**Hand-over after the visit: guided pneumatic cylinder for conveyor stations**

The customer builds packaging lines. At each station a tool plate lifts, clamps or stops goods, and it must not turn. He wants one ready-to-bolt guided pneumatic cylinder with adjustable air cushioning at both ends. We expect 1,500 a year.

**Work**
- Stroke 80 mm. Thrust before friction 1,870 N at 6 bar outward, at least 1,500 N back.
- Payload 100 kg, centred, at 0.2 m/s in any direction. On level strokes the load runs on its own track. Light tooling (10 kg) at 1 m/s.
- Side load 208 N at the extended tool face, which may then stand at most 0.2 mm off its middle position. Free turn 0.1° at most in all.
- Six double strokes a minute, two shifts.

**Surroundings**
- 0 to 60 °C, cardboard dust.
- Filtered air, normally 6 bar, up to 10 bar; proof pressure 15 bar. The switching valve, dump valve and guards are the customer's. The load need not be held when air fails.
- Both end positions reported at 24 V, M8 plugs.

**Fit**
- Retracted, at most 275 mm along the stroke and 100 × 220 mm across it, air fittings and plugs included. Mass at most 8.5 kg.
- G1/4 ports to ISO 228, 8 mm hose, all air from one narrow side.
- Machine: four M10 on 61 × 144 mm behind, or four M10 on 80 × 80 mm at a broad side with 12 mm centring sleeves. The plate behind may be cut open.
- Tooling: four M10 on 40 × 80 mm, four M8 on 60 × 144 mm, two 6 mm dowels 56 mm apart.

**Cost:** €230 at most, tested and packed.

**Our means:** a usual pneumatics works with machining, grinding, presses, saws, assembly and test benches. Outside we can buy castings, mouldings, profiles, stampings, forgings, rubber, heat treatment, plating and catalogue parts.

The designer's answer:

**Thrust first, then what keeps the plate straight**

1,870 N at 6 bar needs 1,870 / 0.6 = 3,117 mm², which is a 63 mm bore. Two smaller pistons, one on each guide, would also stop the plate turning. Two of 40 mm give only 1,508 N, though, and two of 50 mm need twice the piston seals and four cushions. At €230 I take one central piston and two separate guide rods.

The piston rod then carries no intended side load, so 16 mm is enough. On the return the area is 3,117 − 200 = 2,917 mm², or 1,750 N at 6 bar. Lifting 100 kg takes 981 N plus about 30 N for the moving pieces.

The 0.2 mm limit sizes the guides. Each rod takes 104 N at the extended tool face, 137 mm ahead of its front bush's centre, and the bush centres are 92 mm apart. Bending comes to 104 × 137² × (137 + 92) / (3EI), about 0.04 mm for a 24.94 mm rod. The pressed bushes leave about 0.08 mm of play. Over their 122 mm overall span that lets the tool face move 0.04 + 0.08 = 0.12 mm to either side. The sum is 0.16 mm. A 20 mm rod would bend 0.095 mm and miss the limit.

That span has a price: the rods stand 42 mm out of the back when retracted. If they ended flush with the rear face, the bushes could span only about 80 mm, and play alone would take 0.16 mm. Fully extended, the rods still reach 2 mm past the rear bushes.

I choose oil-filled sintered bronze bushes, 25 × 30 × 30. Ball bushings run more easily, but a common 25 mm size is 40 mm outside. At this rod pitch their seats would cut into the side mounting holes, and they cost more and dislike dust. The front bush pair carries 208 × (137 + 92) / 92 = 518 N, or 259 N a bush. Over 25 × 30 mm that is 0.35 N/mm², which is light.

Play also has to absorb heat. The aluminium body grows about 0.0015 mm/K more than the steel yoke over the 125 mm pitch, so 0.06 mm from 20 to 60 °C. The 0.08 mm covers it if the rods are tightened centred: each then has 0.04 mm and needs 0.03 mm.

**Getting air past the guides**

Each cover has a port on the narrow side and a 9 mm channel at x = −16 that must pass a guide rod to reach the central pocket. With the rods on the centreline, their 28 mm holes would reach x = −14 and break into the channel. I shift both rods 7 mm the other way, which leaves 4.5 mm between hole and channel.

The body is a 6063-T6 extrusion, 78 × 162 mm in section and 140 mm long. Milling it from plate would mean cutting the switch slots, T-slot and hollows 1,500 times a year; a profile die is paid for once. The cylinder and both guide bores are machined right through in one set-up, so they stay parallel. The thinnest pressure wall, about 3 mm between bore and switch slot, sees 1.5 × 31.5 / 3 = 16 N/mm² at proof pressure; 6063-T6 yields at about 170 N/mm².

The covers are milled from 6061-T6 plate and anodised. A die casting would need tooling for two different covers, and the sealed bores would still be machined. Two M8 screws and a spigot hold each cover. At 15 bar the cover sees 4,676 N; a stop on the buffer, worked out below, puts about 8 kN on it. Tightened to 15 N m, the two screws clamp with about 19 kN. The covers sit 0.5 mm behind the housing's sides, so only the housing bears on a side mounting.

**Stopping 100 kg**

A 30 mm sleeve on each face of the piston enters a lip seal for the last 19 mm and shuts the main exhaust. The trapped air leaves past a needle that opens over 2.5 turns. Lowering at 0.2 m/s, about 103 kg brings 2.1 J, while thrust and weight keep pushing with 2.9 kN. Trapped air at 15 bar acts on 63² − 30² and resists with 3.6 kN. The difference over 19 mm could absorb about 14 J if the pressure rose at once. It won't, so this needs a test.

What is left goes into a nitrile buffer standing 2 mm proud of the piston. I estimate 8 kN and 1.3 mm of squeeze for 1.3 J plus thrust and weight.

The piston is 6061-T6, 26 mm thick: 140 mm of housing less two 15 mm spigots, 4 mm of buffer and 80 mm of stroke. A plastic wear ring centres it, two lip seals close it, and a magnet in two halves lies under the wear ring to work the switches. One M8 screw clamps both sleeves, the piston and the rod. At 20 N m it holds 12.5 kN. The return pull at 10 bar is 2.9 kN; the worst case is the front buffer stopping a lowered load, about 8 − 1.9 = 6.1 kN.

**The moving frame**

All three rods are stainless 420, turned and ground; the guide rods are induction hardened first, because the duty adds up to some 230 km a year. The yoke is C45 flat bar, 12 mm thick and zinc plated. For equal bending stiffness aluminium would need about 17 mm, and tool changes would wear its threads and dowel holes sooner. The low-head screws leave 3.7 mm of plate under their heads.

The yoke's seats are slightly larger than the rod ends, so the rods settle to the bushes' pitch before tightening. Each rod has spanner flats on a reduced neck, which also passes the seal lips without cutting them.

Bushes, seals, circlips, screws, flow control valves, elbows and switches are catalogue parts. The elbows point the hoses straight out from the narrow side. The switch leads end in M8 plugs clipped into the slots.

**Assembly and service**

The front bushes go in flush, then the spacers, then the rear bushes. The front cover follows with its rod cap, then the piston from the rear, the rear cover, the guide rods and the yoke. I run one stroke to align the rods, then tighten the yoke 10 mm extended with a spanner on the flats. Behind its circlip, the rod cap with seal and bush comes out forwards over the piston rod once the yoke is off.

**Against the brief**

- Stroke 80 mm, thrust before friction 1,870 N out and 1,750 N back: met.
- 100 kg at 0.2 m/s: force met; cushioning to be tested. I estimate 0.25 m/s as the limit when lowering.
- 10 kg at 1 m/s: missed as fitted. Ports and cushions should allow it, but the flow valves pass only about 0.6 m/s by my estimate. Before release they must be exchanged for larger ones that pass 1 / 0.6 = 1.7 times the air, to be tested with the 8 mm hose, cushioning included.
- Side movement 0.16 mm and free turn 0.08 / 62.5 rad = 0.07°: met at 0.08 mm of play, not shown over the tolerances. The E7 bushes alone can add 0.021 mm, for 0.19 mm at the tool face. Seat and rod tolerances must hold the play to (0.2 − 0.04) / 1.5 = 0.107 mm.
- Duty life: to be tested.
- 0 to 60 °C: not shown. One stroke may not centre the rods, so assembly needs a fixture that does. The ratings of seals, valves and switches must be checked.
- Dust: to be tested. Wipers guard the front only. At the back the rods leave the cover during the stroke, so no wiper can work there. If the rear bushes suffer, caps must close the back.
- 6 bar: met except for lowering 100 kg, which isn't shown. The throttled exhaust then reaches (1,870 + 981 + 30) / 2,917 N/mm², or 9.9 bar, just inside the valves' 10 bar, so the regulator may not drift above 6.1 bar. Until the speed settles, the moving load can push it higher still, so this too needs the 16 bar valves named below.
- 10 bar: missed with the flow valves fitted. Outward, even an unloaded throttled stroke would bring the exhaust to 10.7 bar, and a lowered load adds to it either way. The supply must stay at or below 9 bar with 5 kg and 6 bar with 100 kg. The larger valves must be rated for 16 bar, because lowering 100 kg on 10 bar brings (3,117 + 981 + 30) / 2,917 N/mm², or 14.2 bar. The cushions' 3.6 kN at 15 bar can't hold that 4.1 kN either, so the end stop must be redesigned for it before release and tested with 100 kg. The model still has the smaller flow valves and the present end stop.
- Proof at 15 bar: to be tested on each unit, before the valves and their 10 bar elbows go on. Their maker must confirm those for 15 bar. On paper the housing wall and cover screws carry it.
- End signals at 24 V on M8 plugs: met.
- Space: 246 mm long, about 87 × 192 mm across with plugs and elbows: met with the parts fitted now. Whether the larger valves and the new end stop also stay within 275 mm and 100 × 220 mm is still to be checked.
- Mass 7.34 kg of 8.5 kg: met with the present parts, to be added up again after both changes.
- Ports, machine and tooling patterns: met. Rear mounting needs two 28 mm openings for the rods.
- €230: not costed; that must be done before release, new valves and end stop included. The single piston, extruded body, plain bushes and catalogue parts serve it.

The 5 mm gap behind the retracted yoke can pinch, so the customer's guard must cover it. It must also enclose the back, where the rods shoot 42 mm out of open holes.

design.py (build123d, millimetres) builds the pieces and their assembly, and ends with product, the parts list, where each made piece names the folder of its shop programs. Its other words: bodies: what moves as one, the first standing still; joins: how the copies of a body hold; joints: a tree, each at 0 in the pose drawn; holds_by: the pair that keeps a setting, or hand, or load; flexible: thin and springy; stops: copies that meet at the end of a range; cables: drawn only; order: each copy with the way it comes from, and how far; show: about six seconds of the product at work; stands: false if it is held, hung or bolted down; mounted: what a wall, door or bench holds; carries: the load of its use; yearly: how many are made in a year; spec: the ratings, loads, sizes and flows of such a product; drives: what moves each axis; tools: tool points with their payload. Part 1 of 2:

FILE: design.py
"""Guided pneumatic cylinder: bore 63, stroke 80, plain guides, adjustable air cushions."""
import math
from collections import namedtuple

from build123d import *


# Threads: major diameter, pitch, tap drill
Thread = namedtuple("Thread", "d pitch core")
M8 = Thread(8, 1.25, 6.8)
M8_FINE = Thread(8, 1, 7)
M10 = Thread(10, 1.5, 8.5)
G_QUARTER = Thread(13.16, 1.337, 11.8)  # ISO 228 G1/4
# Screw heads: diameter, height, key, depth of the socket
M8_HEAD = (13, 8, 6, 4.4)  # ISO 4762
M10_LOW_HEAD = (16, 6, 7, 4.5)  # DIN 7984
DRILL_POINT = 140
EDGE = 0.4  # edge break
LEAD_IN = 0.5
SEAL_LEAD_ANGLE = 30  # where a seal enters
ROD_LEAD_ANGLE = 15  # where a rod enters a lip
BORE_LEAD_IN = 1
PRESS = 0.04  # oversize of a bush in its H7 seat
BUSH_OPEN = 0.04  # a bush's bore is sold this much over size; pressing it in takes a good half of that
REAM_STOCK, PILOT_BEYOND = 0.2, 1
LIP_PRELOAD = 0.4  # a free lip stands this far into what it seals on
GROOVE_PLAY = 0.2  # a ring is this much narrower than its groove

# Main sizes
BORE, STROKE = 63, 80
WIDTH, LENGTH = 78, 162
YOKE_T, YOKE_GAP = 12, 5
FRONT_T = 25
HOUSING_H, REAR_T = 140, 22
ROD_OVERHANG = 42
Z_FRONT = YOKE_T + YOKE_GAP + FRONT_T  # the housing's front end
Z_REAR = Z_FRONT + HOUSING_H

# Guides
ROD_D, ROD_X, ROD_PITCH, ROD_CHAMFER = 25, 7, 125, 0.6
ROD_XY = [(ROD_X, -ROD_PITCH / 2), (ROD_X, ROD_PITCH / 2)]
GUIDE_PLAY = 0.06
ROD_HOLE = 28
BUSH_D, BUSH_L = 30, 30  # each pair of sintered bushes sits in one H7 bore, right through the housing
SPACER_D, SPACER_WALL, SPACER_L = 29, 1, 62  # the rear bush stops on it, deep enough to keep the extended rod
WIPER_D, WIPER_H, WIPER_SUNK = 31, 5, 8.5  # the lip stays behind the rod's flats

# Housing profile
HOUSING_R = 1
RECESS_W, RECESS_DEPTH, RECESS_R = 40, 7, 1
FLUTE = 1.5  # the land between the switch slots lies below the sides
SLOT_Y, SLOT_MOUTH, SLOT_W, SLOT_LIP = 15.75, 5.2, 6.6, 1.2  # slot 8 for proximity switches
NOTCH_Y, NOTCH_W, NOTCH_DEPTH = 53, 13, 21
T_SLOT_MOUTH, T_SLOT_LIP = 8.4, 10.5  # for M8 slot nuts 12 wide; their room lies below the counterbores
PROFILE_R = 0.5
WALL, CHAMBER_R = 4.5, 2  # hollow chambers of the extrusion
BORE_CHAMBER_Y = (23.5, 31)
GUIDE_CHAMBER_Y, GUIDE_CHAMBER_END = 49, 61
CORNER_POST = (15, 17)

# Mounting faces
SEAT_D, SEAT_DEPTH = 12, 2.6  # 12 H7, for the centring sleeves that go in with the mounting bolts
REAR_SEAT_XY = (0, 42)
CORNER_PITCH = (61, 144)
SIDE_PITCH, SIDE_THREAD = 80, 20  # square pattern through the broad sides
SIDE_COUNTERBORE, SIDE_COUNTERBORE_DEPTH = 14, 8.5  # for ISO 4762 M8 heads
EDGE_PITCH, EDGE_THREAD = 60, 12  # far narrow side
SIDE_Z = [(HOUSING_H - SIDE_PITCH) / 2, (HOUSING_H + SIDE_PITCH) / 2]
SIDE_YZ = [(y, z) for z in SIDE_Z for y in (-SIDE_PITCH / 2, SIDE_PITCH / 2)]
EDGE_XZ = [(x, z) for z in SIDE_Z for x in (-EDGE_PITCH / 2, EDGE_PITCH / 2)]
RUN_OUT = 4  # drilled beyond a blind thread

# End covers
COVER_CHAMFER = 1.5
COVER_SET_BACK = 0.5  # behind the milled mounting faces, so that the housing alone bears on the machine
COVER_W, COVER_L = WIDTH - 2 * COVER_SET_BACK, LENGTH - 2 * COVER_SET_BACK
FRONT_RECESS_R = 6.5
SCREW_XY = [(29.5, -54), (-15, 71)]
SCREW_L, SCREW_GRIP, SCREW_CLEAR, SCREW_THREAD = 30, 13.5, 9, 20
REAR_COUNTERBORE = 15
FRONT_COUNTERBORE = 14
DOWEL_XY = {-1: (24, 40), 1: (24, -40)}  # front, rear
DOWEL_D, DOWEL_L = 5, 12  # ISO 2338
DOWEL_DEPTH, DOWEL_PRESS, DOWEL_PLAY = 7, 0.03, 0.05  # tight in the housing, free in the cover
SPIGOT_D, SPIGOT_H = BORE - 0.06, 15
SPIGOT_GROOVE_D, SPIGOT_GROOVE_W, SPIGOT_GROOVE_AT = 59, 3.2, 6  # O-ring groove
POCKET_D, POCKET_FLOOR = 32, 6
CUSHION_GROOVE_D, CUSHION_GROOVE_W, CUSHION_GROOVE_AT = 40, 7, 2.5  # for a cushion seal 30 x 40 x 7

# Air ways; levels count from the cover's joint face
PORT_X, REAR_PORT_LEVEL, FRONT_PORT_LEVEL = -16, 11, 10
PORT_THREAD, PORT_DRILLED, CHANNEL_D = 10, 14, 9
SPARE_PORT_Y = -36  # fittings seal on the cover's flat side, which is free over 20 across as ISO 1179-1 asks
PLUG_L, PLUG_SUNK, PLUG_KEY, PLUG_KEY_DEPTH = 7.5, 0.5, 6, 5  # taper plug, ISO 7-1 R1/4
BYPASS_XY, BALL_D = (-14, 21), 6
BYPASS_D, BALL_HOLE, BALL_HOLE_DEPTH = 4, 5.9, 4
AIR_GROOVE_W, AIR_GROOVE_DEPTH = 5, 1  # leads supply air under the seated buffer to the whole piston

# Cushion needles; stations count outward from the bypass drilling
NEEDLE_ANGLE = 30
NEEDLE_RING_D, NEEDLE_RING_T, NEEDLE_RING_AT = 11, 1, 23
NEEDLE_RING_GROOVE_D, NEEDLE_RING_GROOVE_W = 11.4, 1.1  # DIN 472 11 x 1
NEEDLE_MOUTH_AT = math.ceil((COVER_W / 2 + BYPASS_XY[0]) / math.cos(math.radians(NEEDLE_ANGLE)) + NEEDLE_RING_D / 2)  # clear of the side face
NEEDLE_BORE, NEEDLE_BORE_AT = 10, 14.5
NEEDLE_THREAD_AT, NEEDLE_SEAT_AT, NEEDLE_EXIT_AT = 2.5, -3.5, -16
NEEDLE_TIP_D, NEEDLE_SHANK_D, NEEDLE_CONE = 2, 5, 7.5
NEEDLE_THREAD_Z, NEEDLE_HEAD_Z, NEEDLE_L = (12.5, 21.5), 23.5, 29
NEEDLE_HEAD_D, NEEDLE_NECK_D = NEEDLE_BORE - 0.15, 6.5
NEEDLE_GROOVE_D, NEEDLE_GROOVE_W, NEEDLE_GROOVE_Z = 7.6, 2, 25.5  # O-ring groove
NEEDLE_KEY, NEEDLE_KEY_DEPTH, NEEDLE_PILOT = 3.05, 3, 3.1  # for an ISO 2936 key of 3, which turns clear of the circlip's lugs
NEEDLE_TURNS, NEEDLE_SET = 2.5, 1  # turns from shut to open, and as set
NEEDLE_SHUT_AT = NEEDLE_SEAT_AT - NEEDLE_CONE * (BYPASS_D - NEEDLE_TIP_D) / (NEEDLE_SHANK_D - NEEDLE_TIP_D)

# Rod cap in the front cover
CIRCLIP_MARGIN, CIRCLIP_GROOVE_D, CIRCLIP_GROOVE_W, CIRCLIP_T = 2, 40, 1.6, 1.5  # DIN 472 38 x 1.5; a short margin, for 0.9 kN at most
CAP_RECESS_D, CAP_FLANGE_D, CAP_FLANGE_T = 38, 37.6, 1.8
CAP_RECESS_DEPTH = CIRCLIP_MARGIN + CIRCLIP_GROOVE_W + CAP_FLANGE_T
CAP_D, CAP_SEAT_Z = POCKET_D - 0.05, 6.8
CAP_GROOVE_D, CAP_GROOVE_W, CAP_GROOVE_Z = 29.6, 2, 3.3  # O-ring groove
CAP_HUB_D, CAP_HUB_Z, CAP_TUBE_D, CAP_L = 27, 9.8, 22, 25
CAP_MOUTH_D, CAP_CLEAR_D = 19, 16.6
ROD_SEAL_D, ROD_SEAL_W, ROD_SEAL_Z = 22, 5.2, 3  # its wiper lip stays behind the rod's flats
ROD_BUSH_D, ROD_BUSH_L = 18, 15  # wrapped bush, ISO 3547 16 x 18 x 15

# Piston
BUFFER_D, BUFFER_T, BUFFER_PROUD = 45, 5, 2  # the end stops; they bear on the piston's solid core, inside the bypass drilling
BUFFER_RECESS_D, BUFFER_RECESS = 49, BUFFER_T - BUFFER_PROUD  # with room to bulge
PISTON_D, PISTON_T = 62.4, HOUSING_H - 2 * (SPIGOT_H + BUFFER_PROUD) - STROKE
SEAL_GROOVE_D, SEAL_GROOVE_W, PISTON_SEAL_H, PISTON_LAND = 53, 4.5, 4.25, 2.5
WEAR_GROOVE_D, WEAR_GROOVE_W = 60, 9
MAGNET_GROOVE_D, MAGNET_GROOVE_W, MAGNET_GAP = 52, 5, 0.4  # two half rings, laid in from the sides under the wear ring
SLEEVE_SEAT_D, SLEEVE_SEAT = 26, 5.5
PISTON_HOLE, PISTON_SCREW_L = 8.4, 45  # the O-ring lies on the screw's plain shank
PISTON_WASHER_D, PISTON_WASHER_T = 15, 1.6  # ISO 7092 M8
CENTRE_SEAL_D, CENTRE_SEAL_DEPTH = 11.2, 3  # O-ring recess
CUSHION_D, SLEEVE_PLAY = 30, 0.04
SLEEVE_D, SLEEVE_BORE, SLEEVE_L, SLEEVE_BASE = CUSHION_D - SLEEVE_PLAY, 23, 32, 8  # 19 mm of cushioning
SLEEVE_NECK_D, SLEEVE_NECK = SLEEVE_SEAT_D - SLEEVE_PLAY, SLEEVE_SEAT + BUFFER_PROUD  # its shoulder keeps the buffer in
SLEEVE_NOSE, SLEEVE_NOSE_D, SLEEVE_RECESS = 2.5, 28, 2
Z_PISTON = Z_REAR - SPIGOT_H - BUFFER_PROUD - PISTON_T

# Rods and yoke. Each rod's spanner flats lie on a neck that passes the free lips untouched
RodEnd = namedtuple("RodEnd", "neck flats length")
PISTON_ROD_END, GUIDE_ROD_END = RodEnd(15, 13, 10), RodEnd(23.9, 21, 12)
PISTON_ROD_D, ROD_PLAY = 16, 0.04
ROD_THREAD = 19
YOKE_W, YOKE_L, YOKE_CHAMFER = 76, 160, 1.5
YOKE_RECESS, GUIDE_SEAT_D, PISTON_ROD_SEAT_D = 2, 24, 15.5  # the rods find the bushes' pitch in their seats before they are tightened
YOKE_SCREW_L = 20
YOKE_CLEAR, YOKE_COUNTERBORE, YOKE_COUNTERBORE_DEPTH = 10.5, 17, 6.3
TOOL_PITCH, TOOL_CORNER_PITCH = (40, 80), (60, 144)
TOOL_DOWEL_D, TOOL_DOWEL_X = 6, 28
Z_RODS = YOKE_T - YOKE_RECESS
GUIDE_ROD_L = Z_REAR + REAR_T + ROD_OVERHANG - Z_RODS
Z_SLEEVE_FLOOR = SLEEVE_SEAT - SLEEVE_BASE + SLEEVE_RECESS  # where rod and washer bear, just outside the piston's faces
PISTON_ROD_L = Z_PISTON + Z_SLEEVE_FLOOR - Z_RODS

# O-rings: bore and cord
COVER_RING, CAP_RING, PISTON_RING, NEEDLE_O_RING = (58, 2.5), (29, 1.5), (8, 2), (7.5, 1.5)

# Flow control valves and elbows, for 8 mm tube
TUBE_D, SOCKET_D = 8, 14.4
TUBE_BORE, SOCKET_DEPTH, BOLT_THREAD = 6, 13, 8
WASHER_D, WASHER_T = 16.5, 1.2
BOLT_D, BOLT_FLANGE_D, BOLT_FLANGE_T, BOLT_HEAD_H = 11, 15, 1.1, 4
SWIVEL_D, SWIVEL_H, SWIVEL_REACH = 17.3, 14.5, 22.5
SWIVEL_Z = WASHER_T + BOLT_FLANGE_T
ELBOW_D, ELBOW_OFFSET, ELBOW_REACH = 10.4, 40.5, 17
ELBOW_NECK_D, ELBOW_NECK_Z = 11, (2, 4.8)
COLLAR_H, COLLAR_GROOVE, RELEASE_GAP, RELEASE_H = 2, 0.3, 0.5, 1.8
CARTRIDGE_D, CARTRIDGE_DEPTH = 12, 4  # the collar inside the socket
THROTTLE = Thread(6, 0.5, 5.5)
REAR_SWIVEL_ANGLE, FRONT_SWIVEL_ANGLE = 18, 0

# Proximity switches, one for each end position
SWITCH_L, SWITCH_SCREW_AT, SLOT_PLAY = 30, 10, 0.4
LEAD_D, LEAD_RUN = 2.9, 22
CONNECTOR_D, CONNECTOR_L, CONNECTOR_TAIL, CONNECTOR_NOSE = 9, 32, 7, 8  # M8 plug, IEC 61076-2-104
CONNECTOR_BORE, CONNECTOR_PIN_D, CONNECTOR_PIN_PITCH = 5.6, 1, 3.4
CLIP_L, CLIP_AT, CLIP_WALL, CLIP_MOUTH, CLIP_SLIT = 10, 10, 1.1, 7.8, 2.6
CLIP_PRELOAD = 0.15  # its legs and jaws stand this far into what they grip


def grid(pitch):
    """The four corners of a centred hole pattern."""
    return [(sx * pitch[0] / 2, sy * pitch[1] / 2) for sx, sy in ((-1, -1), (1, -1), (1, 1), (-1, 1))]


def facing(point, normal):
    """A place on a face, with z out of the metal."""
    return Plane(origin=point, z_dir=normal).location


def half_section(*points):
    """An outline of (radius, z), to revolve about z."""
    return Face(Wire.make_polygon([(r, 0, z) for r, z in points]))


def ring_section(inner_d, outer_d, z0, z1):
    return half_section((inner_d / 2, z0), (outer_d / 2, z0), (outer_d / 2, z1), (inner_d / 2, z1))


def washer(inner_d, outer_d, thick):
    with BuildPart() as ring:
        revolve(ring_section(inner_d, outer_d, 0, thick), Axis.Z)
    return ring.part


def ramp(across, angle=SEAL_LEAD_ANGLE):
    """Length of a seal's lead-in."""
    return across / math.tan(math.radians(angle))


def tip(d):
    """Length of a drill's point."""
    return d / 2 / math.tan(math.radians(DRILL_POINT / 2))


def hole(*steps, mouth=0.0, pointed=False, for_seal=False):
    """Cuts a hole of (diameter, depth) steps at the current locations, with a chamfered mouth."""
    top = ramp(mouth) if for_seal else mouth
    points = [(0, 0)] + ([(steps[0][0] / 2 + mouth, 0)] if mouth else [])
    for d, depth in steps:
        points += [(d / 2, -top), (d / 2, -depth)]
        top = depth
    points.append((0, -top - (tip(steps[-1][0]) if pointed else 0)))
    add(Solid.revolve(half_section(*points), 360, Axis.Z), mode=Mode.SUBTRACT)


def tapped(thread, depth):
    hole((thread.d, depth), (thread.core, depth + RUN_OUT), mouth=LEAD_IN, pointed=True)


def pilot(d):
    """The stock drill that goes before a reamer."""
    return round(20 * (d - REAM_STOCK)) / 20


def reamed(d, depth, mouth=EDGE):
    hole((d, depth), (pilot(d), depth + PILOT_BEYOND), mouth=mouth, pointed=True)


def hexagon(across_flats, z):
    with BuildSketch(Plane.XY.offset(z)) as sketch:
        RegularPolygon(across_flats / 2, 6, major_radius=False)
    return sketch.sketch


# ---------------------------------------------------------------- housing

def housing_outline():
    with BuildSketch() as outline:
        Rectangle(WIDTH, LENGTH)
        fillet(outline.vertices(), HOUSING_R)
        with PolarLocations(WIDTH / 2, 2):
            Polygon((0, -RECESS_W / 2 - FLUTE), (0, RECESS_W / 2 + FLUTE), (-FLUTE, RECESS_W / 2), (-FLUTE, -RECESS_W / 2), align=None, mode=Mode.SUBTRACT)
    return outline.sketch


def housing_slots():
    """Four switch slots, and the T-slot under the covers' notch."""
    floor, lip = WIDTH / 2 - RECESS_DEPTH, WIDTH / 2 - FLUTE - SLOT_LIP
    with BuildSketch() as slots:
        with Locations(*grid((floor + lip, 2 * SLOT_Y))):
            RectangleRounded(lip - floor, SLOT_W, PROFILE_R)
        with Locations(*grid((WIDTH, 2 * SLOT_Y))):
            Rectangle(RECESS_DEPTH, SLOT_MOUTH)
        with Locations((-WIDTH / 2, NOTCH_Y)):
            SlotOverall(2 * NOTCH_DEPTH, NOTCH_W)
            Rectangle(2 * T_SLOT_LIP, NOTCH_W, mode=Mode.SUBTRACT)
            Rectangle(2 * T_SLOT_LIP, T_SLOT_MOUTH)
    return slots.sketch


def housing_chambers():
    """The hollows that keep the extrusion's walls even."""
    inner_x, inner_y = WIDTH / 2 - WALL, LENGTH / 2 - WALL
    with BuildSketch() as chambers:
        with Locations((0, sum(BORE_CHAMBER_Y) / 2), (0, -sum(BORE_CHAMBER_Y) / 2)):
            Rectangle(2 * inner_x, BORE_CHAMBER_Y[1] - BORE_CHAMBER_Y[0])
        with Locations((-inner_x, -inner_y)):
            Rectangle(inner_x + ROD_X, inner_y - GUIDE_CHAMBER_Y, align=Align.MIN)
        with Locations((ROD_X, GUIDE_CHAMBER_Y)):
            Rectangle(inner_x - ROD_X, GUIDE_CHAMBER_END - GUIDE_CHAMBER_Y, align=Align.MIN)
        with Locations((-WIDTH / 2, -LENGTH / 2)):
            Rectangle(*CORNER_POST, align=Align.MIN, mode=Mode.SUBTRACT)
        Circle(BORE / 2 + WALL, mode=Mode.SUBTRACT)
        with Locations(*ROD_XY):
            Circle(BUSH_D / 2 + WALL, mode=Mode.SUBTRACT)
        fillet(chambers.vertices(), CHAMBER_R)
    return chambers.sketch


def make_housing():
    with BuildPart() as housing:
        extrude(housing_outline(), HOUSING_H)
        chamfer(housing.edges().filter_by(Plane.XY), EDGE)
        extrude(housing_slots(), HOUSING_H, mode=Mode.SUBTRACT)
        extrude(housing_chambers(), HOUSING_H, mode=Mode.SUBTRACT)
        for z, way in ((0, -1), (HOUSING_H, 1)):
            with Locations(facing((0, 0, z), (0, 0, way))):
                hole((BORE, HOUSING_H / 2), mouth=BORE_LEAD_IN, for_seal=True)
            with Locations(*[facing((*xy, z), (0, 0, way)) for xy in ROD_XY]):
                hole((BUSH_D, HOUSING_H / 2), mouth=LEAD_IN)
            with Locations(*[facing((*xy, z), (0, 0, way)) for xy in SCREW_XY]):
                tapped(M8, SCREW_THREAD)
            with Locations(facing((*DOWEL_XY[way], z), (0, 0, way))):
                reamed(DOWEL_D - DOWEL_PRESS, DOWEL_DEPTH)
        # Mounting holes in the base, +x: M10 screws from below, or M8 bolts right through with their heads sunk
        with Locations(*[facing((WIDTH / 2, *yz), (1, 0, 0)) for yz in SIDE_YZ]):
            hole((SEAT_D, SEAT_DEPTH), (M10.d, SIDE_THREAD), (M10.core, WIDTH), mouth=EDGE)
        with Locations(*[facing((-WIDTH / 2, *yz), (-1, 0, 0)) for yz in SIDE_YZ]):
            hole((SIDE_COUNTERBORE, SIDE_COUNTERBORE_DEPTH), mouth=EDGE)
        with Locations(*[facing((x, LENGTH / 2, z), (0, 1, 0)) for x, z in EDGE_XZ]):
            tapped(M8, EDGE_THREAD)
    return housing.part


def make_bush_spacer():
    return washer(SPACER_D - 2 * SPACER_WALL, SPACER_D, SPACER_L)


# ---------------------------------------------------------------- end covers

def cover_outline(corner):
    with BuildSketch() as outline:
        Rectangle(COVER_W, COVER_L)
        chamfer(outline.vertices(), COVER_CHAMFER)
        with PolarLocations(WIDTH / 2, 2):
            RectangleRounded(2 * RECESS_DEPTH, RECESS_W, corner, mode=Mode.SUBTRACT)
        with Locations((-WIDTH / 2, NOTCH_Y)):
            SlotOverall(2 * NOTCH_DEPTH, NOTCH_W, mode=Mode.SUBTRACT)
    return outline.sketch


NEEDLE_WAY = Vector(-1, 0, 0).rotate(Axis.Z, -NEEDLE_ANGLE)


def on_needle(station, z):
    """A place on a cushion needle's axis, with z pointing out of the cover."""
    return facing(Vector(*BYPASS_XY, z) + NEEDLE_WAY * station, NEEDLE_WAY)


def port(channel):
    hole((G_QUARTER.d, PORT_THREAD), (G_QUARTER.core, PORT_DRILLED), (CHANNEL_D, channel), mouth=EDGE, pointed=True)


def end_cover(out, thick, port_level, counterbore, corner):
    """What both covers share. The joint face is z = 0; the plate lies toward out, the spigot opposite."""
    outward, inward, face, level = (0, 0, out), (0, 0, -out), out * thick, out * port_level
    with BuildPart() as cover:
        extrude(cover_outline(corner), thick, dir=outward)
        chamfer(cover.faces().sort_by(Axis((0, 0, 0), outward))[-1].edges(), EDGE)
        # Spigot with its O-ring groove, and the cushion pocket with its seal groove
        r = SPIGOT_D / 2
        revolve(half_section((0, 0), (r, 0), (r, -out * (SPIGOT_H - LEAD_IN)), (r - LEAD_IN, -out * SPIGOT_H), (0, -out * SPIGOT_H)), Axis.Z)
        revolve(ring_section(SPIGOT_GROOVE_D, BORE, -out * SPIGOT_GROOVE_AT, -out * (SPIGOT_GROOVE_AT + SPIGOT_GROOVE_W)), Axis.Z, mode=Mode.SUBTRACT)
        with Locations(facing((0, 0, -out * SPIGOT_H), inward)):
            hole((POCKET_D, SPIGOT_H + thick - POCKET_FLOOR), mouth=LEAD_IN)
        groove = SPIGOT_H - CUSHION_GROOVE_AT
        revolve(ring_section(0, CUSHION_GROOVE_D, -out * groove, -out * (groove - CUSHION_GROOVE_W)), Axis.Z, mode=Mode.SUBTRACT)
        with Locations(facing((*DOWEL_XY[out], 0), inward)):
            reamed(DOWEL_D + DOWEL_PLAY, DOWEL_DEPTH)
        with Locations(*[facing((*xy, face), outward) for xy in ROD_XY]):
            hole((ROD_HOLE, thick))
        with Locations(*[facing((*xy, face), outward) for xy in SCREW_XY]):
            hole((counterbore, thick - SCREW_GRIP), (SCREW_CLEAR, thick))
        # Working port; its channel passes the guide rod and opens into the pocket
        with Locations(facing((PORT_X, -COVER_L / 2, level), (0, -1, 0))):
            port(COVER_L / 2)
        # Spare port into the same channel
        with Locations(facing((-COVER_W / 2, SPARE_PORT_Y, level), (-1, 0, 0))):
            port(COVER_W / 2 + PORT_X)
        # Cushion bypass: from the cylinder to the needle
        with Locations(facing((*BYPASS_XY, -out * SPIGOT_H), inward)):
            hole((BYPASS_D, SPIGOT_H + port_level), pointed=True)
        # Air groove across the buffer's seat
        with BuildSketch(Plane.XY.offset(-out * SPIGOT_H)):
            SlotCenterPoint(Vector(BYPASS_XY) / 2, BYPASS_XY, AIR_GROOVE_W)
        extrude(amount=AIR_GROOVE_DEPTH, dir=outward, mode=Mode.SUBTRACT)
        # The needle's bore crosses the bypass and leads through its seat to the pocket
        with Locations(on_needle(NEEDLE_MOUTH_AT, level)):
            hole((NEEDLE_RING_D, NEEDLE_MOUTH_AT - NEEDLE_RING_AT))
        with Locations(on_needle(NEEDLE_RING_AT + NEEDLE_RING_GROOVE_W, level)):
            hole((NEEDLE_RING_GROOVE_D, NEEDLE_RING_GROOVE_W))
        with Locations(on_needle(NEEDLE_RING_AT, level)):
            steps = ((NEEDLE_BORE, NEEDLE_BORE_AT), (M8_FINE.d, NEEDLE_THREAD_AT), (M8_FINE.core, NEEDLE_SEAT_AT), (BYPASS_D, NEEDLE_EXIT_AT))
            hole(*[(d, NEEDLE_RING_AT - at) for d, at in steps], mouth=EDGE, for_seal=True, pointed=True)
    return cover.part


def make_rear_cover():
    with BuildPart() as cover:
        add(end_cover(1, REAR_T, REAR_PORT_LEVEL, REAR_COUNTERBORE, RECESS_R))
        with Locations(*[(*xy, REAR_T) for xy in grid(CORNER_PITCH)]):
            hole((M10.d, REAR_T), mouth=LEAD_IN)
        with Locations((*REAR_SEAT_XY, REAR_T)):
            hole((SEAT_D, SEAT_DEPTH), mouth=EDGE)
        # The bypass runs on to the rear face, where a ball is pressed home onto its rim
        with Locations((*BYPASS_XY, REAR_T)):
            reamed(BALL_HOLE, BALL_HOLE_DEPTH, EDGE / 2)
            hole((BYPASS_D, REAR_T))
        for places, d in ((ROD_XY, ROD_HOLE), (SCREW_XY, REAR_COUNTERBORE)):
            with Locations(*[(*xy, REAR_T) for xy in places]):
                hole((d, 1), mouth=EDGE / 2)
    return cover.part


def make_front_cover():
    with BuildPart() as cover:
        add(end_cover(-1, FRONT_T, FRONT_PORT_LEVEL, FRONT_COUNTERBORE, FRONT_RECESS_R))
        with Locations(facing((0, 0, -FRONT_T), (0, 0, -1))):
            hole((CAP_RECESS_D, CAP_RECESS_DEPTH), mouth=EDGE)
        with Locations(facing((0, 0, CAP_RECESS_DEPTH - FRONT_T), (0, 0, -1))):
            hole((POCKET_D, POCKET_FLOOR), mouth=LEAD_IN, for_seal=True)
        groove = CIRCLIP_MARGIN - FRONT_T
        revolve(ring_section(0, CIRCLIP_GROOVE_D, groove, groove + CIRCLIP_GROOVE_W), Axis.Z, mode=Mode.SUBTRACT)
        with Locations(*[facing((*xy, -FRONT_T), (0, 0, -1)) for xy in ROD_XY]):
            hole((WIPER_D, WIPER_SUNK + WIPER_H), mouth=EDGE)
    return cover.part


def cap_outside():
    flange, seat, hub, tube = CAP_FLANGE_D / 2, CAP_D / 2, CAP_HUB_D / 2, CAP_TUBE_D / 2
    return [(flange - EDGE, 0), (flange, EDGE), (flange, CAP_FLANGE_T), (seat, CAP_FLANGE_T), (seat, CAP_SEAT_Z - EDGE), (seat - EDGE, CAP_SEAT_Z),
            (hub, CAP_SEAT_Z), (hub, CAP_HUB_Z - 1), (hub - 1, CAP_HUB_Z), (tube, CAP_HUB_Z), (tube, CAP_L - LEAD_IN), (tube - LEAD_IN, CAP_L)]


def make_rod_cap():
    """Carries the piston rod's bush and seal. The front cushion sleeve slides over its tube."""
    with BuildPart() as cap:
        revolve(half_section((0, 0), *cap_outside(), (0, CAP_L)), Axis.Z)
        revolve(ring_section(CAP_GROOVE_D, POCKET_D, CAP_GROOVE_Z, CAP_GROOVE_Z + CAP_GROOVE_W), Axis.Z, mode=Mode.SUBTRACT)
        with Locations((0, 0, CAP_L)):
            hole((ROD_BUSH_D, ROD_BUSH_L), (CAP_CLEAR_D, CAP_L), mouth=EDGE)
        with Locations(facing((0, 0, 0), (0, 0, -1))):
            hole((CAP_MOUTH_D, ROD_SEAL_Z), mouth=EDGE)
        revolve(ring_section(0, ROD_SEAL_D, ROD_SEAL_Z, ROD_SEAL_Z + ROD_SEAL_W), Axis.Z, mode=Mode.SUBTRACT)
    return cap.part


def needle_outside():
    shank, thread, head, neck = NEEDLE_SHANK_D / 2, M8_FINE.d / 2, NEEDLE_HEAD_D / 2, NEEDLE_NECK_D / 2
    (t0, t1), start = NEEDLE_THREAD_Z, thread - neck
    return [(NEEDLE_TIP_D / 2, 0), (shank, NEEDLE_CONE), (shank, t0), (neck, t0), (thread, t0 + start), (thread, t1), (neck, t1), (neck, NEEDLE_HEAD_Z),
            (head - EDGE, NEEDLE_HEAD_Z), (head, NEEDLE_HEAD_Z + EDGE), (head, NEEDLE_L)]


def make_cushion_needle():
    with BuildPart() as needle:
        revolve(half_section((0, 0), *needle_outside(), (0, NEEDLE_L)), Axis.Z)
        revolve(ring_section(NEEDLE_GROOVE_D, NEEDLE_BORE, NEEDLE_GROOVE_Z - NEEDLE_GROOVE_W / 2, NEEDLE_GROOVE_Z + NEEDLE_GROOVE_W / 2), Axis.Z, mode=Mode.SUBTRACT)
        with Locations((0, 0, NEEDLE_L)):
            hole((NEEDLE_PILOT, NEEDLE_KEY_DEPTH + PILOT_BEYOND), mouth=EDGE, pointed=True)
        extrude(hexagon(NEEDLE_KEY, NEEDLE_L), -NEEDLE_KEY_DEPTH, mode=Mode.SUBTRACT)
    return needle.part


# ---------------------------------------------------------------- moving pieces

PISTON_GROOVES = [  # diameter, middle, width
    (SEAL_GROOVE_D, PISTON_LAND + SEAL_GROOVE_W / 2, SEAL_GROOVE_W),
    (WEAR_GROOVE_D, PISTON_T / 2, WEAR_GROOVE_W),
    (MAGNET_GROOVE_D, PISTON_T / 2, MAGNET_GROOVE_W),
    (SEAL_GROOVE_D, PISTON_T - PISTON_LAND - SEAL_GROOVE_W / 2, SEAL_GROOVE_W)]


def make_piston():
    with BuildPart() as piston:
        Cylinder(PISTON_D / 2, PISTON_T, align=(Align.CENTER, Align.CENTER, Align.MIN))
        chamfer(piston.edges().filter_by(GeomType.CIRCLE), LEAD_IN)
        for d, z, w in PISTON_GROOVES:
            revolve(ring_section(d, BORE, z - w / 2, z + w / 2), Axis.Z, mode=Mode.SUBTRACT)
        for z, way in ((0, -1), (PISTON_T, 1)):
            with Locations(facing((0, 0, z), (0, 0, way))):
                hole((BUFFER_RECESS_D, BUFFER_RECESS))
            with Locations(facing((0, 0, z - way * BUFFER_RECESS), (0, 0, way))):
                hole((SLEEVE_SEAT_D, SLEEVE_SEAT - BUFFER_RECESS), mouth=EDGE)
        with Locations((0, 0, PISTON_T - SLEEVE_SEAT)):
            hole((CENTRE_SEAL_D, CENTRE_SEAL_DEPTH), (PISTON_HOLE, PISTON_T), mouth=LEAD_IN, for_seal=True)
    return piston.part


def make_buffer():
    return washer(SLEEVE_SEAT_D, BUFFER_D, BUFFER_T)


def sleeve_outside():
    neck, r = SLEEVE_NECK_D / 2, SLEEVE_D / 2
    return [(neck - EDGE, 0), (neck, EDGE), (neck, SLEEVE_NECK), (r - EDGE, SLEEVE_NECK), (r, SLEEVE_NECK + EDGE), (r, SLEEVE_L - SLEEVE_NOSE), (SLEEVE_NOSE_D / 2, SLEEVE_L)]


def make_cushion_sleeve():
    with BuildPart() as sleeve:
        revolve(half_section((0, 0), *sleeve_outside(), (0, SLEEVE_L)), Axis.Z)
        with Locations((0, 0, SLEEVE_L)):
            hole((SLEEVE_BORE, SLEEVE_L - SLEEVE_BASE), (PISTON_HOLE, SLEEVE_L), mouth=EDGE)
        with Locations((0, 0, SLEEVE_BASE)):
            hole((PISTON_ROD_D, SLEEVE_RECESS), mouth=EDGE)
    return sleeve.part


def rod_neck(end, d):
    """A rod's yoke end: the neck, and the ramp that lifts the lips onto diameter d."""
    neck = end.neck / 2
    return [(neck - EDGE, 0), (neck, EDGE), (neck, end.length), (d / 2, end.length + ramp(d / 2 - neck, ROD_LEAD_ANGLE))]


def yoke_rod(end, d, length, edge):
    with BuildPart() as rod:
        revolve(half_section((0, 0), *rod_neck(end, d), (d / 2, length - edge), (d / 2 - edge, length), (0, length)), Axis.Z)
        # Thread for the yoke screw, and spanner flats
        with Locations(facing((0, 0, 0), (0, 0, -1))):
            tapped(M10, ROD_THREAD)
        with PolarLocations(end.flats / 2, 2):
            Box(d, d, end.length, align=(Align.MIN, Align.CENTER, Align.MIN), mode=Mode.SUBTRACT)
    return rod.part


def make_piston_rod():
    with BuildPart() as rod:
        add(yoke_rod(PISTON_ROD_END, PISTON_ROD_D - ROD_PLAY, PISTON_ROD_L, LEAD_IN))
        with Locations((0, 0, PISTON_ROD_L)):
            tapped(M8, ROD_THREAD)
    return rod.part


def make_guide_rod():
    return yoke_rod(GUIDE_ROD_END, ROD_D - GUIDE_PLAY, GUIDE_ROD_L, ROD_CHAMFER)


YOKE_SEATS = [(ROD_XY[0], GUIDE_SEAT_D), ((0, 0), PISTON_ROD_SEAT_D), (ROD_XY[1], GUIDE_SEAT_D)]
TOOL_DOWEL_XY = [(-TOOL_DOWEL_X, 0), (TOOL_DOWEL_X, 0)]


def yoke_outline():
    with BuildSketch() as outline:
        Rectangle(YOKE_W, YOKE_L)
        chamfer(outline.vertices(), YOKE_CHAMFER)
    return outline.sketch


def make_yoke_plate():
    down = (0, 0, -1)
    with BuildPart() as yoke:
        extrude(yoke_outline(), YOKE_T)
        chamfer(yoke.edges().filter_by(Plane.XY), EDGE)
        # Rod seats and sunk screws
        for xy, d in YOKE_SEATS:
            with Locations((*xy, YOKE_T)):
                hole((d, YOKE_RECESS), mouth=EDGE)
            with Locations(facing((*xy, 0), down)):
                hole((YOKE_COUNTERBORE, YOKE_COUNTERBORE_DEPTH), (YOKE_CLEAR, YOKE_T), mouth=EDGE)
        # Tool face: four M10, M8 in the corners, two 6 H7 dowel holes
        with Locations(*[facing((*xy, 0), down) for xy in grid(TOOL_PITCH)]):
            hole((M10.d, YOKE_T), mouth=LEAD_IN)
        with Locations(*[facing((*xy, 0), down) for xy in grid(TOOL_CORNER_PITCH)]):
            hole((M8.d, YOKE_T), mouth=LEAD_IN)
        with Locations(*[facing((*xy, 0), down) for xy in TOOL_DOWEL_XY]):
            hole((TOOL_DOWEL_D, YOKE_T), mouth=EDGE)
    return yoke.part


# ---------------------------------------------------------------- bought: bearings, seals, fasteners

def bush(inner_d, outer_d, length, edge):
    with BuildPart() as part:
        revolve(ring_section(inner_d, outer_d, 0, length), Axis.Z)
        chamfer(part.edges().filter_by(GeomType.CIRCLE), edge)
    return part.part


def make_guide_bush():
    return bush(ROD_D + BUSH_OPEN, BUSH_D + PRESS, BUSH_L, 0.4)


def make_rod_bush():
    return bush(PISTON_ROD_D + BUSH_OPEN, ROD_BUSH_D + PRESS, ROD_BUSH_L, 0.3)


def u_cup(inner_d, outer_d, height, inner_gap=0.15):
    """A lip seal: its heel is z = 0 and its lips open toward the pressure."""
    a, b = inner_d / 2, outer_d / 2
    lip, heel = (b - a) / 4, 0.15
    return half_section((a + inner_gap, 0), (b - heel, 0), (b - heel, height / 2), (b + LIP_PRELOAD, height - 1), (b + LIP_PRELOAD, height - 0.4), (b - lip, height), (b - 1.5 * lip, height / 2),
                        (a + 1.5 * lip, height / 2), (a + lip, height), (a - LIP_PRELOAD, height - 0.4), (a - LIP_PRELOAD, height - 1), (a + inner_gap, height / 2))


def make_piston_seal():
    with BuildPart() as seal:
        revolve(u_cup(SEAL_GROOVE_D, BORE, PISTON_SEAL_H), Axis.Z)
    return seal.part


def make_rod_seal():
    r = PISTON_ROD_D / 2
    with BuildPart() as seal:
        revolve(u_cup(PISTON_ROD_D, ROD_SEAL_D, ROD_SEAL_W - GROOVE_PLAY), Axis.Z)
        revolve(half_section((r + 0.15, 0), (r - LIP_PRELOAD, -1.4), (r + 0.5, -1.4), (r + 1.3, 0)), Axis.Z)  # wiper lip
    return seal.part


def make_cushion_seal():
    """Its lips face the cylinder: the trapped air spreads them, and supply air from the pocket folds them and passes."""
    with BuildPart() as seal:
        revolve(u_cup(CUSHION_D, CUSHION_GROOVE_D, CUSHION_GROOVE_W - GROOVE_PLAY, inner_gap=0.6), Axis.Z)
    return seal.part


def make_guide_wiper():
    r, case = ROD_D / 2, WIPER_D / 2 + 0.1
    with BuildPart() as wiper:
        revolve(half_section((case, 0), (case, WIPER_H - 0.3), (case - 0.3, WIPER_H), (r + 0.5, WIPER_H), (r + 0.5, 2), (r - LIP_PRELOAD, -1), (r + 0.6, -1), (r + 1.7, 2), (r + 2, 0)), Axis.Z)
    return wiper.part


def make_wear_ring():
    width, gap = WEAR_GROOVE_W - GROOVE_PLAY, 2
    with BuildPart() as ring:
        revolve(ring_section(WEAR_GROOVE_D, BORE - 0.08, -width / 2, width / 2), Axis.Z)
        Box(BORE, gap, width, align=(Align.MIN, Align.CENTER, Align.CENTER), mode=Mode.SUBTRACT)
    return ring.part


def make_magnet_ring():
    """One of the ring's two halves."""
    with BuildPart() as half:
        add(bush(MAGNET_GROOVE_D, WEAR_GROOVE_D - 2 * GROOVE_PLAY, MAGNET_GROOVE_W - GROOVE_PLAY, 0.3))
        split(bisect_by=Plane.YZ.offset(MAGNET_GAP / 2))
    return half.part


def circlip(bore, groove_d, thick, width, lug, eye, gap):
    """DIN 472, as it sits in its groove."""
    lugs_at = (bore - lug) / 2
    angle = math.degrees(math.asin(((gap + lug) / 2 - 0.3) / lugs_at))
    with BuildPart() as ring:
        with BuildSketch():
            Circle(groove_d / 2)
            with Locations((width / 4, 0)):
                Circle(groove_d / 2 - 0.75 * width, mode=Mode.SUBTRACT)
            with PolarLocations(lugs_at, 2, start_angle=-angle, angular_range=4 * angle):
                Circle(lug / 2)
                Circle(eye / 2, mode=Mode.SUBTRACT)
            Rectangle(groove_d, gap, align=(Align.MIN, Align.CENTER), mode=Mode.SUBTRACT)
        extrude(amount=thick)
    return ring.part


def make_retaining_ring():
    return circlip(CAP_RECESS_D, CIRCLIP_GROOVE_D, CIRCLIP_T, width=3.7, lug=5.4, eye=2.5, gap=9)


def make_needle_ring():
    return circlip(NEEDLE_RING_D, NEEDLE_RING_GROOVE_D, NEEDLE_RING_T, width=1.7, lug=3.1, eye=1.2, gap=2)


def make_piston_washer():
    return washer(PISTON_HOLE, PISTON_WASHER_D, PISTON_WASHER_T)


def socket_screw(d, length, head_d, head_h, key, key_depth):
    with BuildPart() as screw:
        revolve(half_section((0, -length), (d / 2 - LEAD_IN, -length), (d / 2, LEAD_IN - length), (d / 2, 0), (head_d / 2, 0), (head_d / 2, head_h), (0, head_h)), Axis.Z)
        fillet(screw.faces().sort_by(Axis.Z)[-1].edges(), d / 10)
        extrude(hexagon(key, head_h), -key_depth, mode=Mode.SUBTRACT)
        with Locations((0, 0, head_h)):
            hole((key - EDGE, 1), mouth=2 * EDGE)
    return screw.part


def make_cover_screw():
    return socket_screw(M8.d, SCREW_L, *M8_HEAD)


def make_piston_screw():
    return socket_screw(M8.d, PISTON_SCREW_L, *M8_HEAD)


def make_yoke_screw():
    return socket_screw(M10.d, YOKE_SCREW_L, *M10_LOW_HEAD)


def make_port_plug():
    with BuildPart() as plug:
        Cylinder(G_QUARTER.d / 2, PLUG_L, align=(Align.CENTER, Align.CENTER, Align.MAX))
        chamfer(plug.edges().filter_by(GeomType.CIRCLE), LEAD_IN)
        extrude(hexagon(PLUG_KEY, 0), -PLUG_KEY_DEPTH, mode=Mode.SUBTRACT)
    return plug.part


def make_sealing_ring():
    return washer(G_QUARTER.d + 0.1, WASHER_D, WASHER_T)


def make_dowel():
    with BuildPart() as dowel:
        Cylinder(DOWEL_D / 2, DOWEL_L, align=(Align.CENTER, Align.CENTER, Align.MIN))
        chamfer(dowel.edges().filter_by(GeomType.CIRCLE), LEAD_IN)
    return dowel.part


def make_channel_ball():
    with BuildPart() as ball:
        Sphere(BALL_D / 2)
    return ball.part


def o_ring(bore, cord):
    with BuildPart() as ring:
        Torus((bore + cord) / 2, cord / 2)
    return ring.part


def make_cover_o_ring():
    return o_ring(*COVER_RING)


def make_cap_o_ring():
    return o_ring(*CAP_RING)


def make_piston_o_ring():
    return o_ring(*PISTON_RING)


def make_needle_o_ring():
    return o_ring(*NEEDLE_O_RING)


# ---------------------------------------------------------------- bought: fittings

BOLT_TOP = SWIVEL_Z + SWIVEL_H + BOLT_HEAD_H
SOCKET_Z = SWIVEL_Z + SWIVEL_H / 2


def make_valve_bolt():
    """The flow control valve's hollow bolt; z = 0 is the port's face."""
    thread, flange, neck, head = G_QUARTER.d / 2, BOLT_FLANGE_D / 2, BOLT_D / 2, SWIVEL_Z + SWIVEL_H
    with BuildPart() as bolt:
        revolve(half_section((0, head), (5.9, head), (5.7, head + 1.8), (4.2, BOLT_TOP), (0, BOLT_TOP)), Axis.Z)
        extrude(hexagon(BOLT_D + 0.1, head), BOLT_HEAD_H, mode=Mode.INTERSECT)
        revolve(half_section((0, -BOLT_THREAD), (thread - 0.8, -BOLT_THREAD), (thread, 0.8 - BOLT_THREAD), (thread, WASHER_T), (flange, WASHER_T), (flange, SWIVEL_Z), (neck, SWIVEL_Z), (neck, head), (0, head)), Axis.Z)
        with Locations((0, 0, BOLT_TOP)):
            hole((TUBE_BORE, BOLT_TOP + BOLT_THREAD))
        with Locations((0, 0, SOCKET_Z)):
            Cylinder(2.5, SWIVEL_D, rotation=(0, 90, 0), mode=Mode.SUBTRACT)  # cross hole
    return bolt.part


def make_throttle_screw():
    r, top = TUBE_BORE / 2, BOLT_TOP - 0.4
    with BuildPart() as screw:
        revolve(half_section((0, SOCKET_Z), (0.8, SOCKET_Z), (r, SOCKET_Z + 4), (r, top - 0.5), (r - 0.5, top), (0, top)), Axis.Z)
        with Locations((0, 0, top)):
            Box(TUBE_BORE, 1, 3, mode=Mode.SUBTRACT)
    return screw.part


def make_valve_swivel():
    along = Axis((0, 0, SOCKET_Z), (1, 0, 0))
    with BuildPart() as swivel:
        with Locations((0, 0, SOCKET_Z)):
            Cylinder(SWIVEL_D / 2, SWIVEL_H)
        fillet(swivel.edges().filter_by(GeomType.CIRCLE), 0.8)
        revolve(half_section((0, SOCKET_Z), (0, SOCKET_Z + 6.4), (10, SOCKET_Z + 6.6), (12, SOCKET_Z + SOCKET_D / 2), (SWIVEL_REACH - 0.5, SOCKET_Z + SOCKET_D / 2),
                             (SWIVEL_REACH, SOCKET_Z + SOCKET_D / 2 - 0.5), (SWIVEL_REACH, SOCKET_Z)), along)
        with Locations((0, 0, SOCKET_Z)):
            Cylinder(BOLT_D / 2, SWIVEL_H, mode=Mode.SUBTRACT)
            Cylinder(BOLT_D / 2 + 1.5, TUBE_BORE + 1, mode=Mode.SUBTRACT)  # ring channel
        with Locations(facing((SWIVEL_REACH, 0, SOCKET_Z), (1, 0, 0))):
            hole((CARTRIDGE_D, CARTRIDGE_DEPTH), (TUBE_D, SOCKET_DEPTH), (TUBE_BORE, SWIVEL_REACH))
    return swivel.part


ELBOW_STEM = ELBOW_OFFSET - SWIVEL_REACH + SOCKET_DEPTH


def make_elbow_body():
    """The corner is the origin; the stem points to -x and the socket to +z."""
    stem, body, neck, socket = TUBE_D / 2, ELBOW_D / 2, ELBOW_NECK_D / 2, SOCKET_D / 2
    with BuildPart() as elbow:
        Sphere(body, rotation=(0, 0, 90))
        revolve(half_section((0, 0), (0, body), (-7, body), (-10, stem), (0.5 - ELBOW_STEM, stem), (-ELBOW_STEM, stem - 0.5), (-ELBOW_STEM, 0)), Axis.X)
        revolve(half_section((0, 0), (body, 0), (body, ELBOW_NECK_Z[0]), (neck, ELBOW_NECK_Z[0]), (neck, ELBOW_NECK_Z[1]), (socket - 0.8, 5.4),
                             (socket, 8), (socket, ELBOW_REACH - 4), (socket - 0.5, ELBOW_REACH), (0, ELBOW_REACH)), Axis.Z)
        with Locations((0, 0, ELBOW_REACH)):
            hole((CARTRIDGE_D, CARTRIDGE_DEPTH), (TUBE_D, SOCKET_DEPTH - 1), (TUBE_BORE + 0.4, ELBOW_REACH + TUBE_BORE / 2 + 0.2))
        with Locations(facing((-ELBOW_STEM, 0, 0), (-1, 0, 0))):
            hole((TUBE_BORE, ELBOW_STEM))
    return elbow.part


def make_collar():
    """The steel cartridge of a push-in socket, which holds the grip ring."""
    with BuildPart() as collar:
        revolve(ring_section(TUBE_D + 2, SOCKET_D - 1, 0, COLLAR_H), Axis.Z)
        fillet(collar.faces().sort_by(Axis.Z)[-1].outer_wire().edges(), 0.6)
        revolve(ring_section(SOCKET_D - 1 - 2 * COLLAR_GROOVE, SOCKET_D, COLLAR_H / 2 - COLLAR_GROOVE, COLLAR_H / 2), Axis.Z, mode=Mode.SUBTRACT)
        revolve(ring_section(TUBE_D + 3, CARTRIDGE_D + PRESS, -CARTRIDGE_DEPTH, 0), Axis.Z)
    return collar.part


def make_release_ring():
    z = COLLAR_H + RELEASE_GAP
    with BuildPart() as ring:
        revolve(ring_section(TUBE_D + 0.2, SOCKET_D, z, z + RELEASE_H), Axis.Z)
        fillet(ring.edges().filter_by(GeomType.CIRCLE).group_by(Axis.Z)[-1], 0.6)
        r = TUBE_D / 2
        revolve(half_section((r + 0.1, z), (r + 1, z), (r + 1, 0), (r + 1.4, 0), (r + 0.5, -2), (r + 0.1, -2)), Axis.Z)  # barbed sleeve
    return ring.part


# ---------------------------------------------------------------- bought: switches

SLOT_INSIDE = RECESS_DEPTH - FLUTE - SLOT_LIP
SLOT_TOP, LEAD_HEIGHT = RECESS_DEPTH - FLUTE, (SLOT_INSIDE + SLOT_PLAY) / 2
CONNECTOR_HEIGHT = SLOT_TOP + CLIP_WALL + CONNECTOR_D / 2


def slot_foot(bottom, width):
    """What fits slot 8 and ends flush with it; x counts outward from the slot's floor."""
    with BuildSketch() as foot:
        with Locations((bottom, 0)):
            RectangleRounded(SLOT_INSIDE - bottom, width, PROFILE_R + 0.2, align=(Align.MIN, Align.CENTER))
            Rectangle(SLOT_TOP - bottom, SLOT_MOUTH - SLOT_PLAY, align=(Align.MIN, Align.CENTER))
    return foot.sketch


def make_proximity_switch():
    """Its clamp screw bears on the slot's floor and lifts it against the lips."""
    with BuildPart() as switch:
        extrude(slot_foot(SLOT_PLAY, SLOT_W - SLOT_PLAY), SWITCH_L / 2, both=True)
        with Locations(facing((0, 0, SWITCH_SCREW_AT), (1, 0, 0))):
            Cylinder(1.25, SLOT_PLAY, align=(Align.CENTER, Align.CENTER, Align.MIN))
        with Locations(facing((SLOT_TOP, 0, SWITCH_SCREW_AT), (1, 0, 0))):
            hole((3, 0.4))
            extrude(Plane.YZ.shift_origin((0, 0, SWITCH_SCREW_AT)) * hexagon(1.5, SLOT_TOP), -2.5, mode=Mode.SUBTRACT)
    return switch.part


def make_switch_plug():
    """The lead enters at z = 0; the three uneven pins are its key."""
    r, nose, floor = CONNECTOR_D / 2, M8_FINE.d / 2, CONNECTOR_L - CONNECTOR_NOSE
    with BuildPart() as plug:
        revolve(half_section((0, 0), (LEAD_D / 2 + 1, 0), (r, CONNECTOR_TAIL), (r, floor), (nose, floor), (nose, CONNECTOR_L), (0, CONNECTOR_L)), Axis.Z)
        with Locations((0, 0, CONNECTOR_L)):
            hole((CONNECTOR_BORE, CONNECTOR_NOSE))
        with Locations((0, 0, floor)), PolarLocations(CONNECTOR_PIN_PITCH / 2, 3, angular_range=270):
            Cylinder(CONNECTOR_PIN_D / 2, CONNECTOR_NOSE - 2, align=(Align.CENTER, Align.CENTER, Align.MIN))
    return plug.part


def make_lead_clip():
    """Its two legs spring against the slot's walls, and its jaws grip the lead's plug."""
    jaws = CONNECTOR_D / 2 - CLIP_PRELOAD
    with BuildPart() as clip:
        with BuildSketch():
            add(slot_foot(0, SLOT_W + 2 * CLIP_PRELOAD))
            Rectangle(CONNECTOR_HEIGHT, SLOT_MOUTH - SLOT_PLAY, align=(Align.MIN, Align.CENTER))
            SlotOverall(2 * SLOT_TOP, CLIP_SLIT, mode=Mode.SUBTRACT)
            with Locations((CONNECTOR_HEIGHT, 0)):
                Circle(jaws + CLIP_WALL)
                Circle(jaws, mode=Mode.SUBTRACT)
                Rectangle(CONNECTOR_D, CLIP_MOUTH, align=(Align.MIN, Align.CENTER), mode=Mode.SUBTRACT)
        extrude(amount=CLIP_L)
    return clip.part


# ---------------------------------------------------------------- places

def upright(x, y, z, way=1):
    return Location((x, y, z), (0 if way > 0 else 180, 0, 0))


# Each cover, front first: joint face, outward way, thickness, port height, swivel angle
End = namedtuple("End", "z out thick port swivel")
ENDS = [End(Z_FRONT, -1, FRONT_T, Z_FRONT - FRONT_PORT_LEVEL, FRONT_SWIVEL_ANGLE), End(Z_REAR, 1, REAR_T, Z_REAR + REAR_PORT_LEVEL, REAR_SWIVEL_ANGLE)]
Z_CAP = Z_FRONT - FRONT_T + CIRCLIP_MARGIN + CIRCLIP_GROOVE_W
VALVES = [Location((PORT_X, -COVER_L / 2, e.port), (90, 0, e.swivel)) for e in ENDS]
VALVE_SOCKETS = [v * facing((SWIVEL_REACH, 0, SOCKET_Z), (1, 0, 0)) for v in VALVES]
ELBOWS = [v * Location((ELBOW_OFFSET, 0, SOCKET_Z)) for v in VALVES]

ELBOW_SOCKETS = [e * Location((0, 0, ELBOW_REACH)) for e in ELBOWS]
SPARE_PORTS = [facing((-COVER_W / 2, SPARE_PORT_Y, e.port), (-1, 0, 0)) for e in ENDS]
NEEDLE_AT = NEEDLE_SHUT_AT + NEEDLE_SET * M8_FINE.pitch
BALL_SUNK = BALL_HOLE_DEPTH + PILOT_BEYOND + tip(pilot(BALL_HOLE)) - tip(BYPASS_D) - math.sqrt(BALL_D ** 2 - BYPASS_D ** 2) / 2
# Each switch: its slot, the magnet's height at that end of the stroke, and the way its lead leaves
SWITCHES = [(-SLOT_Y, Z_PISTON + PISTON_T / 2 - STROKE, 1), (SLOT_Y, Z_PISTON + PISTON_T / 2, -1)]
SLOT_X, PLUG_AT = RECESS_DEPTH - WIDTH / 2, SWITCH_L / 2 + LEAD_RUN


def in_slot(y, z, way, along=0.0, height=0.0):
    """A place over a switch slot's floor, with x outward and z along the lead."""
    return Plane(origin=(SLOT_X - height, y, z + way * along), x_dir=(-1, 0, 0), z_dir=(0, 0, way)).location


if __name__ == "__main__":
    guide_rod, guide_bush, spacer = make_guide_rod(), make_guide_bush(), make_bush_spacer()
    guide_wiper, dowel, buffer, magnet = make_guide_wiper(), make_dowel(), make_buffer(), make_magnet_ring()
    sleeve, piston_seal, cushion_seal, needle = make_cushion_sleeve(), make_piston_seal(), make_cushion_seal(), make_cushion_needle()
    cover_screw, yoke_screw, needle_ring = make_cover_screw(), make_yoke_screw(), make_needle_ring()
    sealing_ring, port_plug = make_sealing_ring(), make_port_plug()
    bolt, throttle, swivel, elbow = make_valve_bolt(), make_throttle_screw(), make_valve_swivel(), make_elbow_body()
    collar, release_ring = make_collar(), make_release_ring()
    switch, switch_plug, lead_clip = make_proximity_switch(), make_switch_plug(), make_lead_clip()
    cover_seal, needle_seal = make_cover_o_ring(), make_needle_o_ring()
    z_middle, seal_seat = Z_PISTON + PISTON_T / 2, PISTON_T / 2 - PISTON_LAND - SEAL_GROOVE_W
    assembly = Compound(children=[
        Location((0, 0, Z_FRONT)) * make_housing(),  # Housing-1
        Location((0, 0, Z_FRONT)) * make_front_cover(),  # Front cover-1
        Location((0, 0, Z_REAR)) * make_rear_cover(),  # Rear cover-1
        *[upright(*xy, Z_FRONT + z) * guide_bush for z in (0, BUSH_L + SPACER_L) for xy in ROD_XY],  # Guide bush
        *[upright(*xy, Z_FRONT + BUSH_L) * spacer for xy in ROD_XY],  # Bush spacer
        *[upright(*xy, Z_FRONT - FRONT_T + WIPER_SUNK) * guide_wiper for xy in ROD_XY],  # Guide wiper
        *[upright(*DOWEL_XY[e.out], e.z - e.out * DOWEL_DEPTH, e.out) * dowel for e in ENDS],  # Dowel
        *[upright(*xy, e.z + e.out * SCREW_GRIP, e.out) * cover_screw for e in ENDS for xy in SCREW_XY],  # Cover screw
        *[upright(0, 0, e.z - e.out * (SPIGOT_GROOVE_AT + SPIGOT_GROOVE_W / 2)) * cover_seal for e in ENDS],  # Cover O-ring
        *[upright(0, 0, e.z - e.out * (SPIGOT_H - CUSHION_GROOVE_AT - CUSHION_GROOVE_W), -e.out) * cushion_seal for e in ENDS],  # Cushion seal
        Location((*BYPASS_XY, Z_REAR + REAR_T - BALL_SUNK)) * make_channel_ball(),  # Channel ball-1
        *[on_needle(NEEDLE_AT, e.port) * needle for e in ENDS],  # Cushion needle
        *[on_needle(NEEDLE_AT + NEEDLE_GROOVE_Z, e.port) * needle_seal for e in ENDS],  # Needle O-ring
        *[on_needle(NEEDLE_RING_AT, e.port) * needle_ring for e in ENDS],  # Needle ring
        Location((0, 0, Z_CAP)) * make_rod_cap(),  # Rod cap-1
        Location((0, 0, Z_CAP + CAP_L - ROD_BUSH_L)) * make_rod_bush(),  # Rod bush-1
        Location((0, 0, Z_CAP + ROD_SEAL_Z)) * make_rod_seal(),  # Rod seal-1
        Location((0, 0, Z_CAP + CAP_GROOVE_Z + CAP_GROOVE_W / 2)) * make_cap_o_ring(),  # Cap O-ring-1
        Location((0, 0, Z_CAP - CIRCLIP_GROOVE_W)) * make_retaining_ring(),  # Retaining ring-1
        Location((0, 0, Z_PISTON)) * make_piston(),  # Piston-1
        *[upright(0, 0, z_middle + way * seal_seat, way) * piston_seal for way in (-1, 1)],  # Piston seal
        *[Location((0, 0, z_middle - MAGNET_GROOVE_W / 2), (0, 0, angle)) * magnet for angle in (0, 180)],  # Magnet ring
        Location((0, 0, z_middle)) * make_wear_ring(),  # Wear ring-1
        *[upright(0, 0, z_middle + way * (PISTON_T / 2 - BUFFER_RECESS), way) * buffer for way in (-1, 1)],  # Buffer
        *[upright(0, 0, z_middle + way * (PISTON_T / 2 - SLEEVE_SEAT), way) * sleeve for way in (-1, 1)],  # Cushion sleeve
        Location((0, 0, Z_PISTON + PISTON_T - SLEEVE_SEAT - CENTRE_SEAL_DEPTH + PISTON_RING[1] / 2 + GROOVE_PLAY)) * make_piston_o_ring(),  # Piston O-ring-1
        Location((0, 0, Z_PISTON + PISTON_T - Z_SLEEVE_FLOOR)) * make_piston_washer(),  # Piston washer-1
        Location((0, 0, Z_PISTON + PISTON_T - Z_SLEEVE_FLOOR + PISTON_WASHER_T)) * make_piston_screw(),  # Piston screw-1
        Location((0, 0, Z_RODS)) * make_piston_rod(),  # Piston rod-1
        *[upright(*xy, Z_RODS) * guide_rod for xy in ROD_XY],  # Guide rod
        Location((0, 0, 0)) * make_yoke_plate(),  # Yoke plate-1
        *[upright(*xy, YOKE_COUNTERBORE_DEPTH, -1) * yoke_screw for xy, _ in YOKE_SEATS],  # Yoke screw
        *[place * sealing_ring for place in VALVES],  # Sealing ring
        *[place * Location((0, 0, -PLUG_SUNK)) * port_plug for place in SPARE_PORTS],  # Port plug
        *[place * bolt for place in VALVES],  # Valve bolt
        *[place * throttle for place in VALVES],  # Throttle screw
        *[place * swivel for place in VALVES],  # Valve swivel
        *[place * collar for place in VALVE_SOCKETS],  # Valve collar
        *[place * release_ring for place in VALVE_SOCKETS],  # Valve release ring
        *[place * elbow for place in ELBOWS],  # Elbow body
        *[place * collar for place in ELBOW_SOCKETS],  # Elbow collar
        *[place * release_ring for place in ELBOW_SOCKETS],  # Elbow release ring
        *[in_slot(*s) * switch for s in SWITCHES],  # Proximity switch
        *[in_slot(*s, PLUG_AT, CONNECTOR_HEIGHT) * switch_plug for s in SWITCHES],  # Switch plug
        *[in_slot(*s, PLUG_AT + CLIP_AT) * lead_clip for s in SWITCHES],  # Lead clip
    ])


def copies(name, *numbers):
    return [f"{name}-{n}" for n in numbers]


def thread_of(thread, male, start, end):
    return {"male": male, "d": thread.d, "pitch": thread.pitch, "from": list(start), "to": list(end)}


def needle_thread(level):
    return thread_of(M8_FINE, False, on_needle(NEEDLE_BORE_AT, level).position, on_needle(NEEDLE_THREAD_AT, level).position)


def step(names, way=None, travel=40):
    put = {"put": [names] if isinstance(names, str) else names}
    return put | {"from": list(way), "travel": travel} if way else put


UP, DOWN, LEFT, RIGHT, PORT_SIDE = (0, 0, 1), (0, 0, -1), (-1, 0, 0), (1, 0, 0), (0, -1, 0)
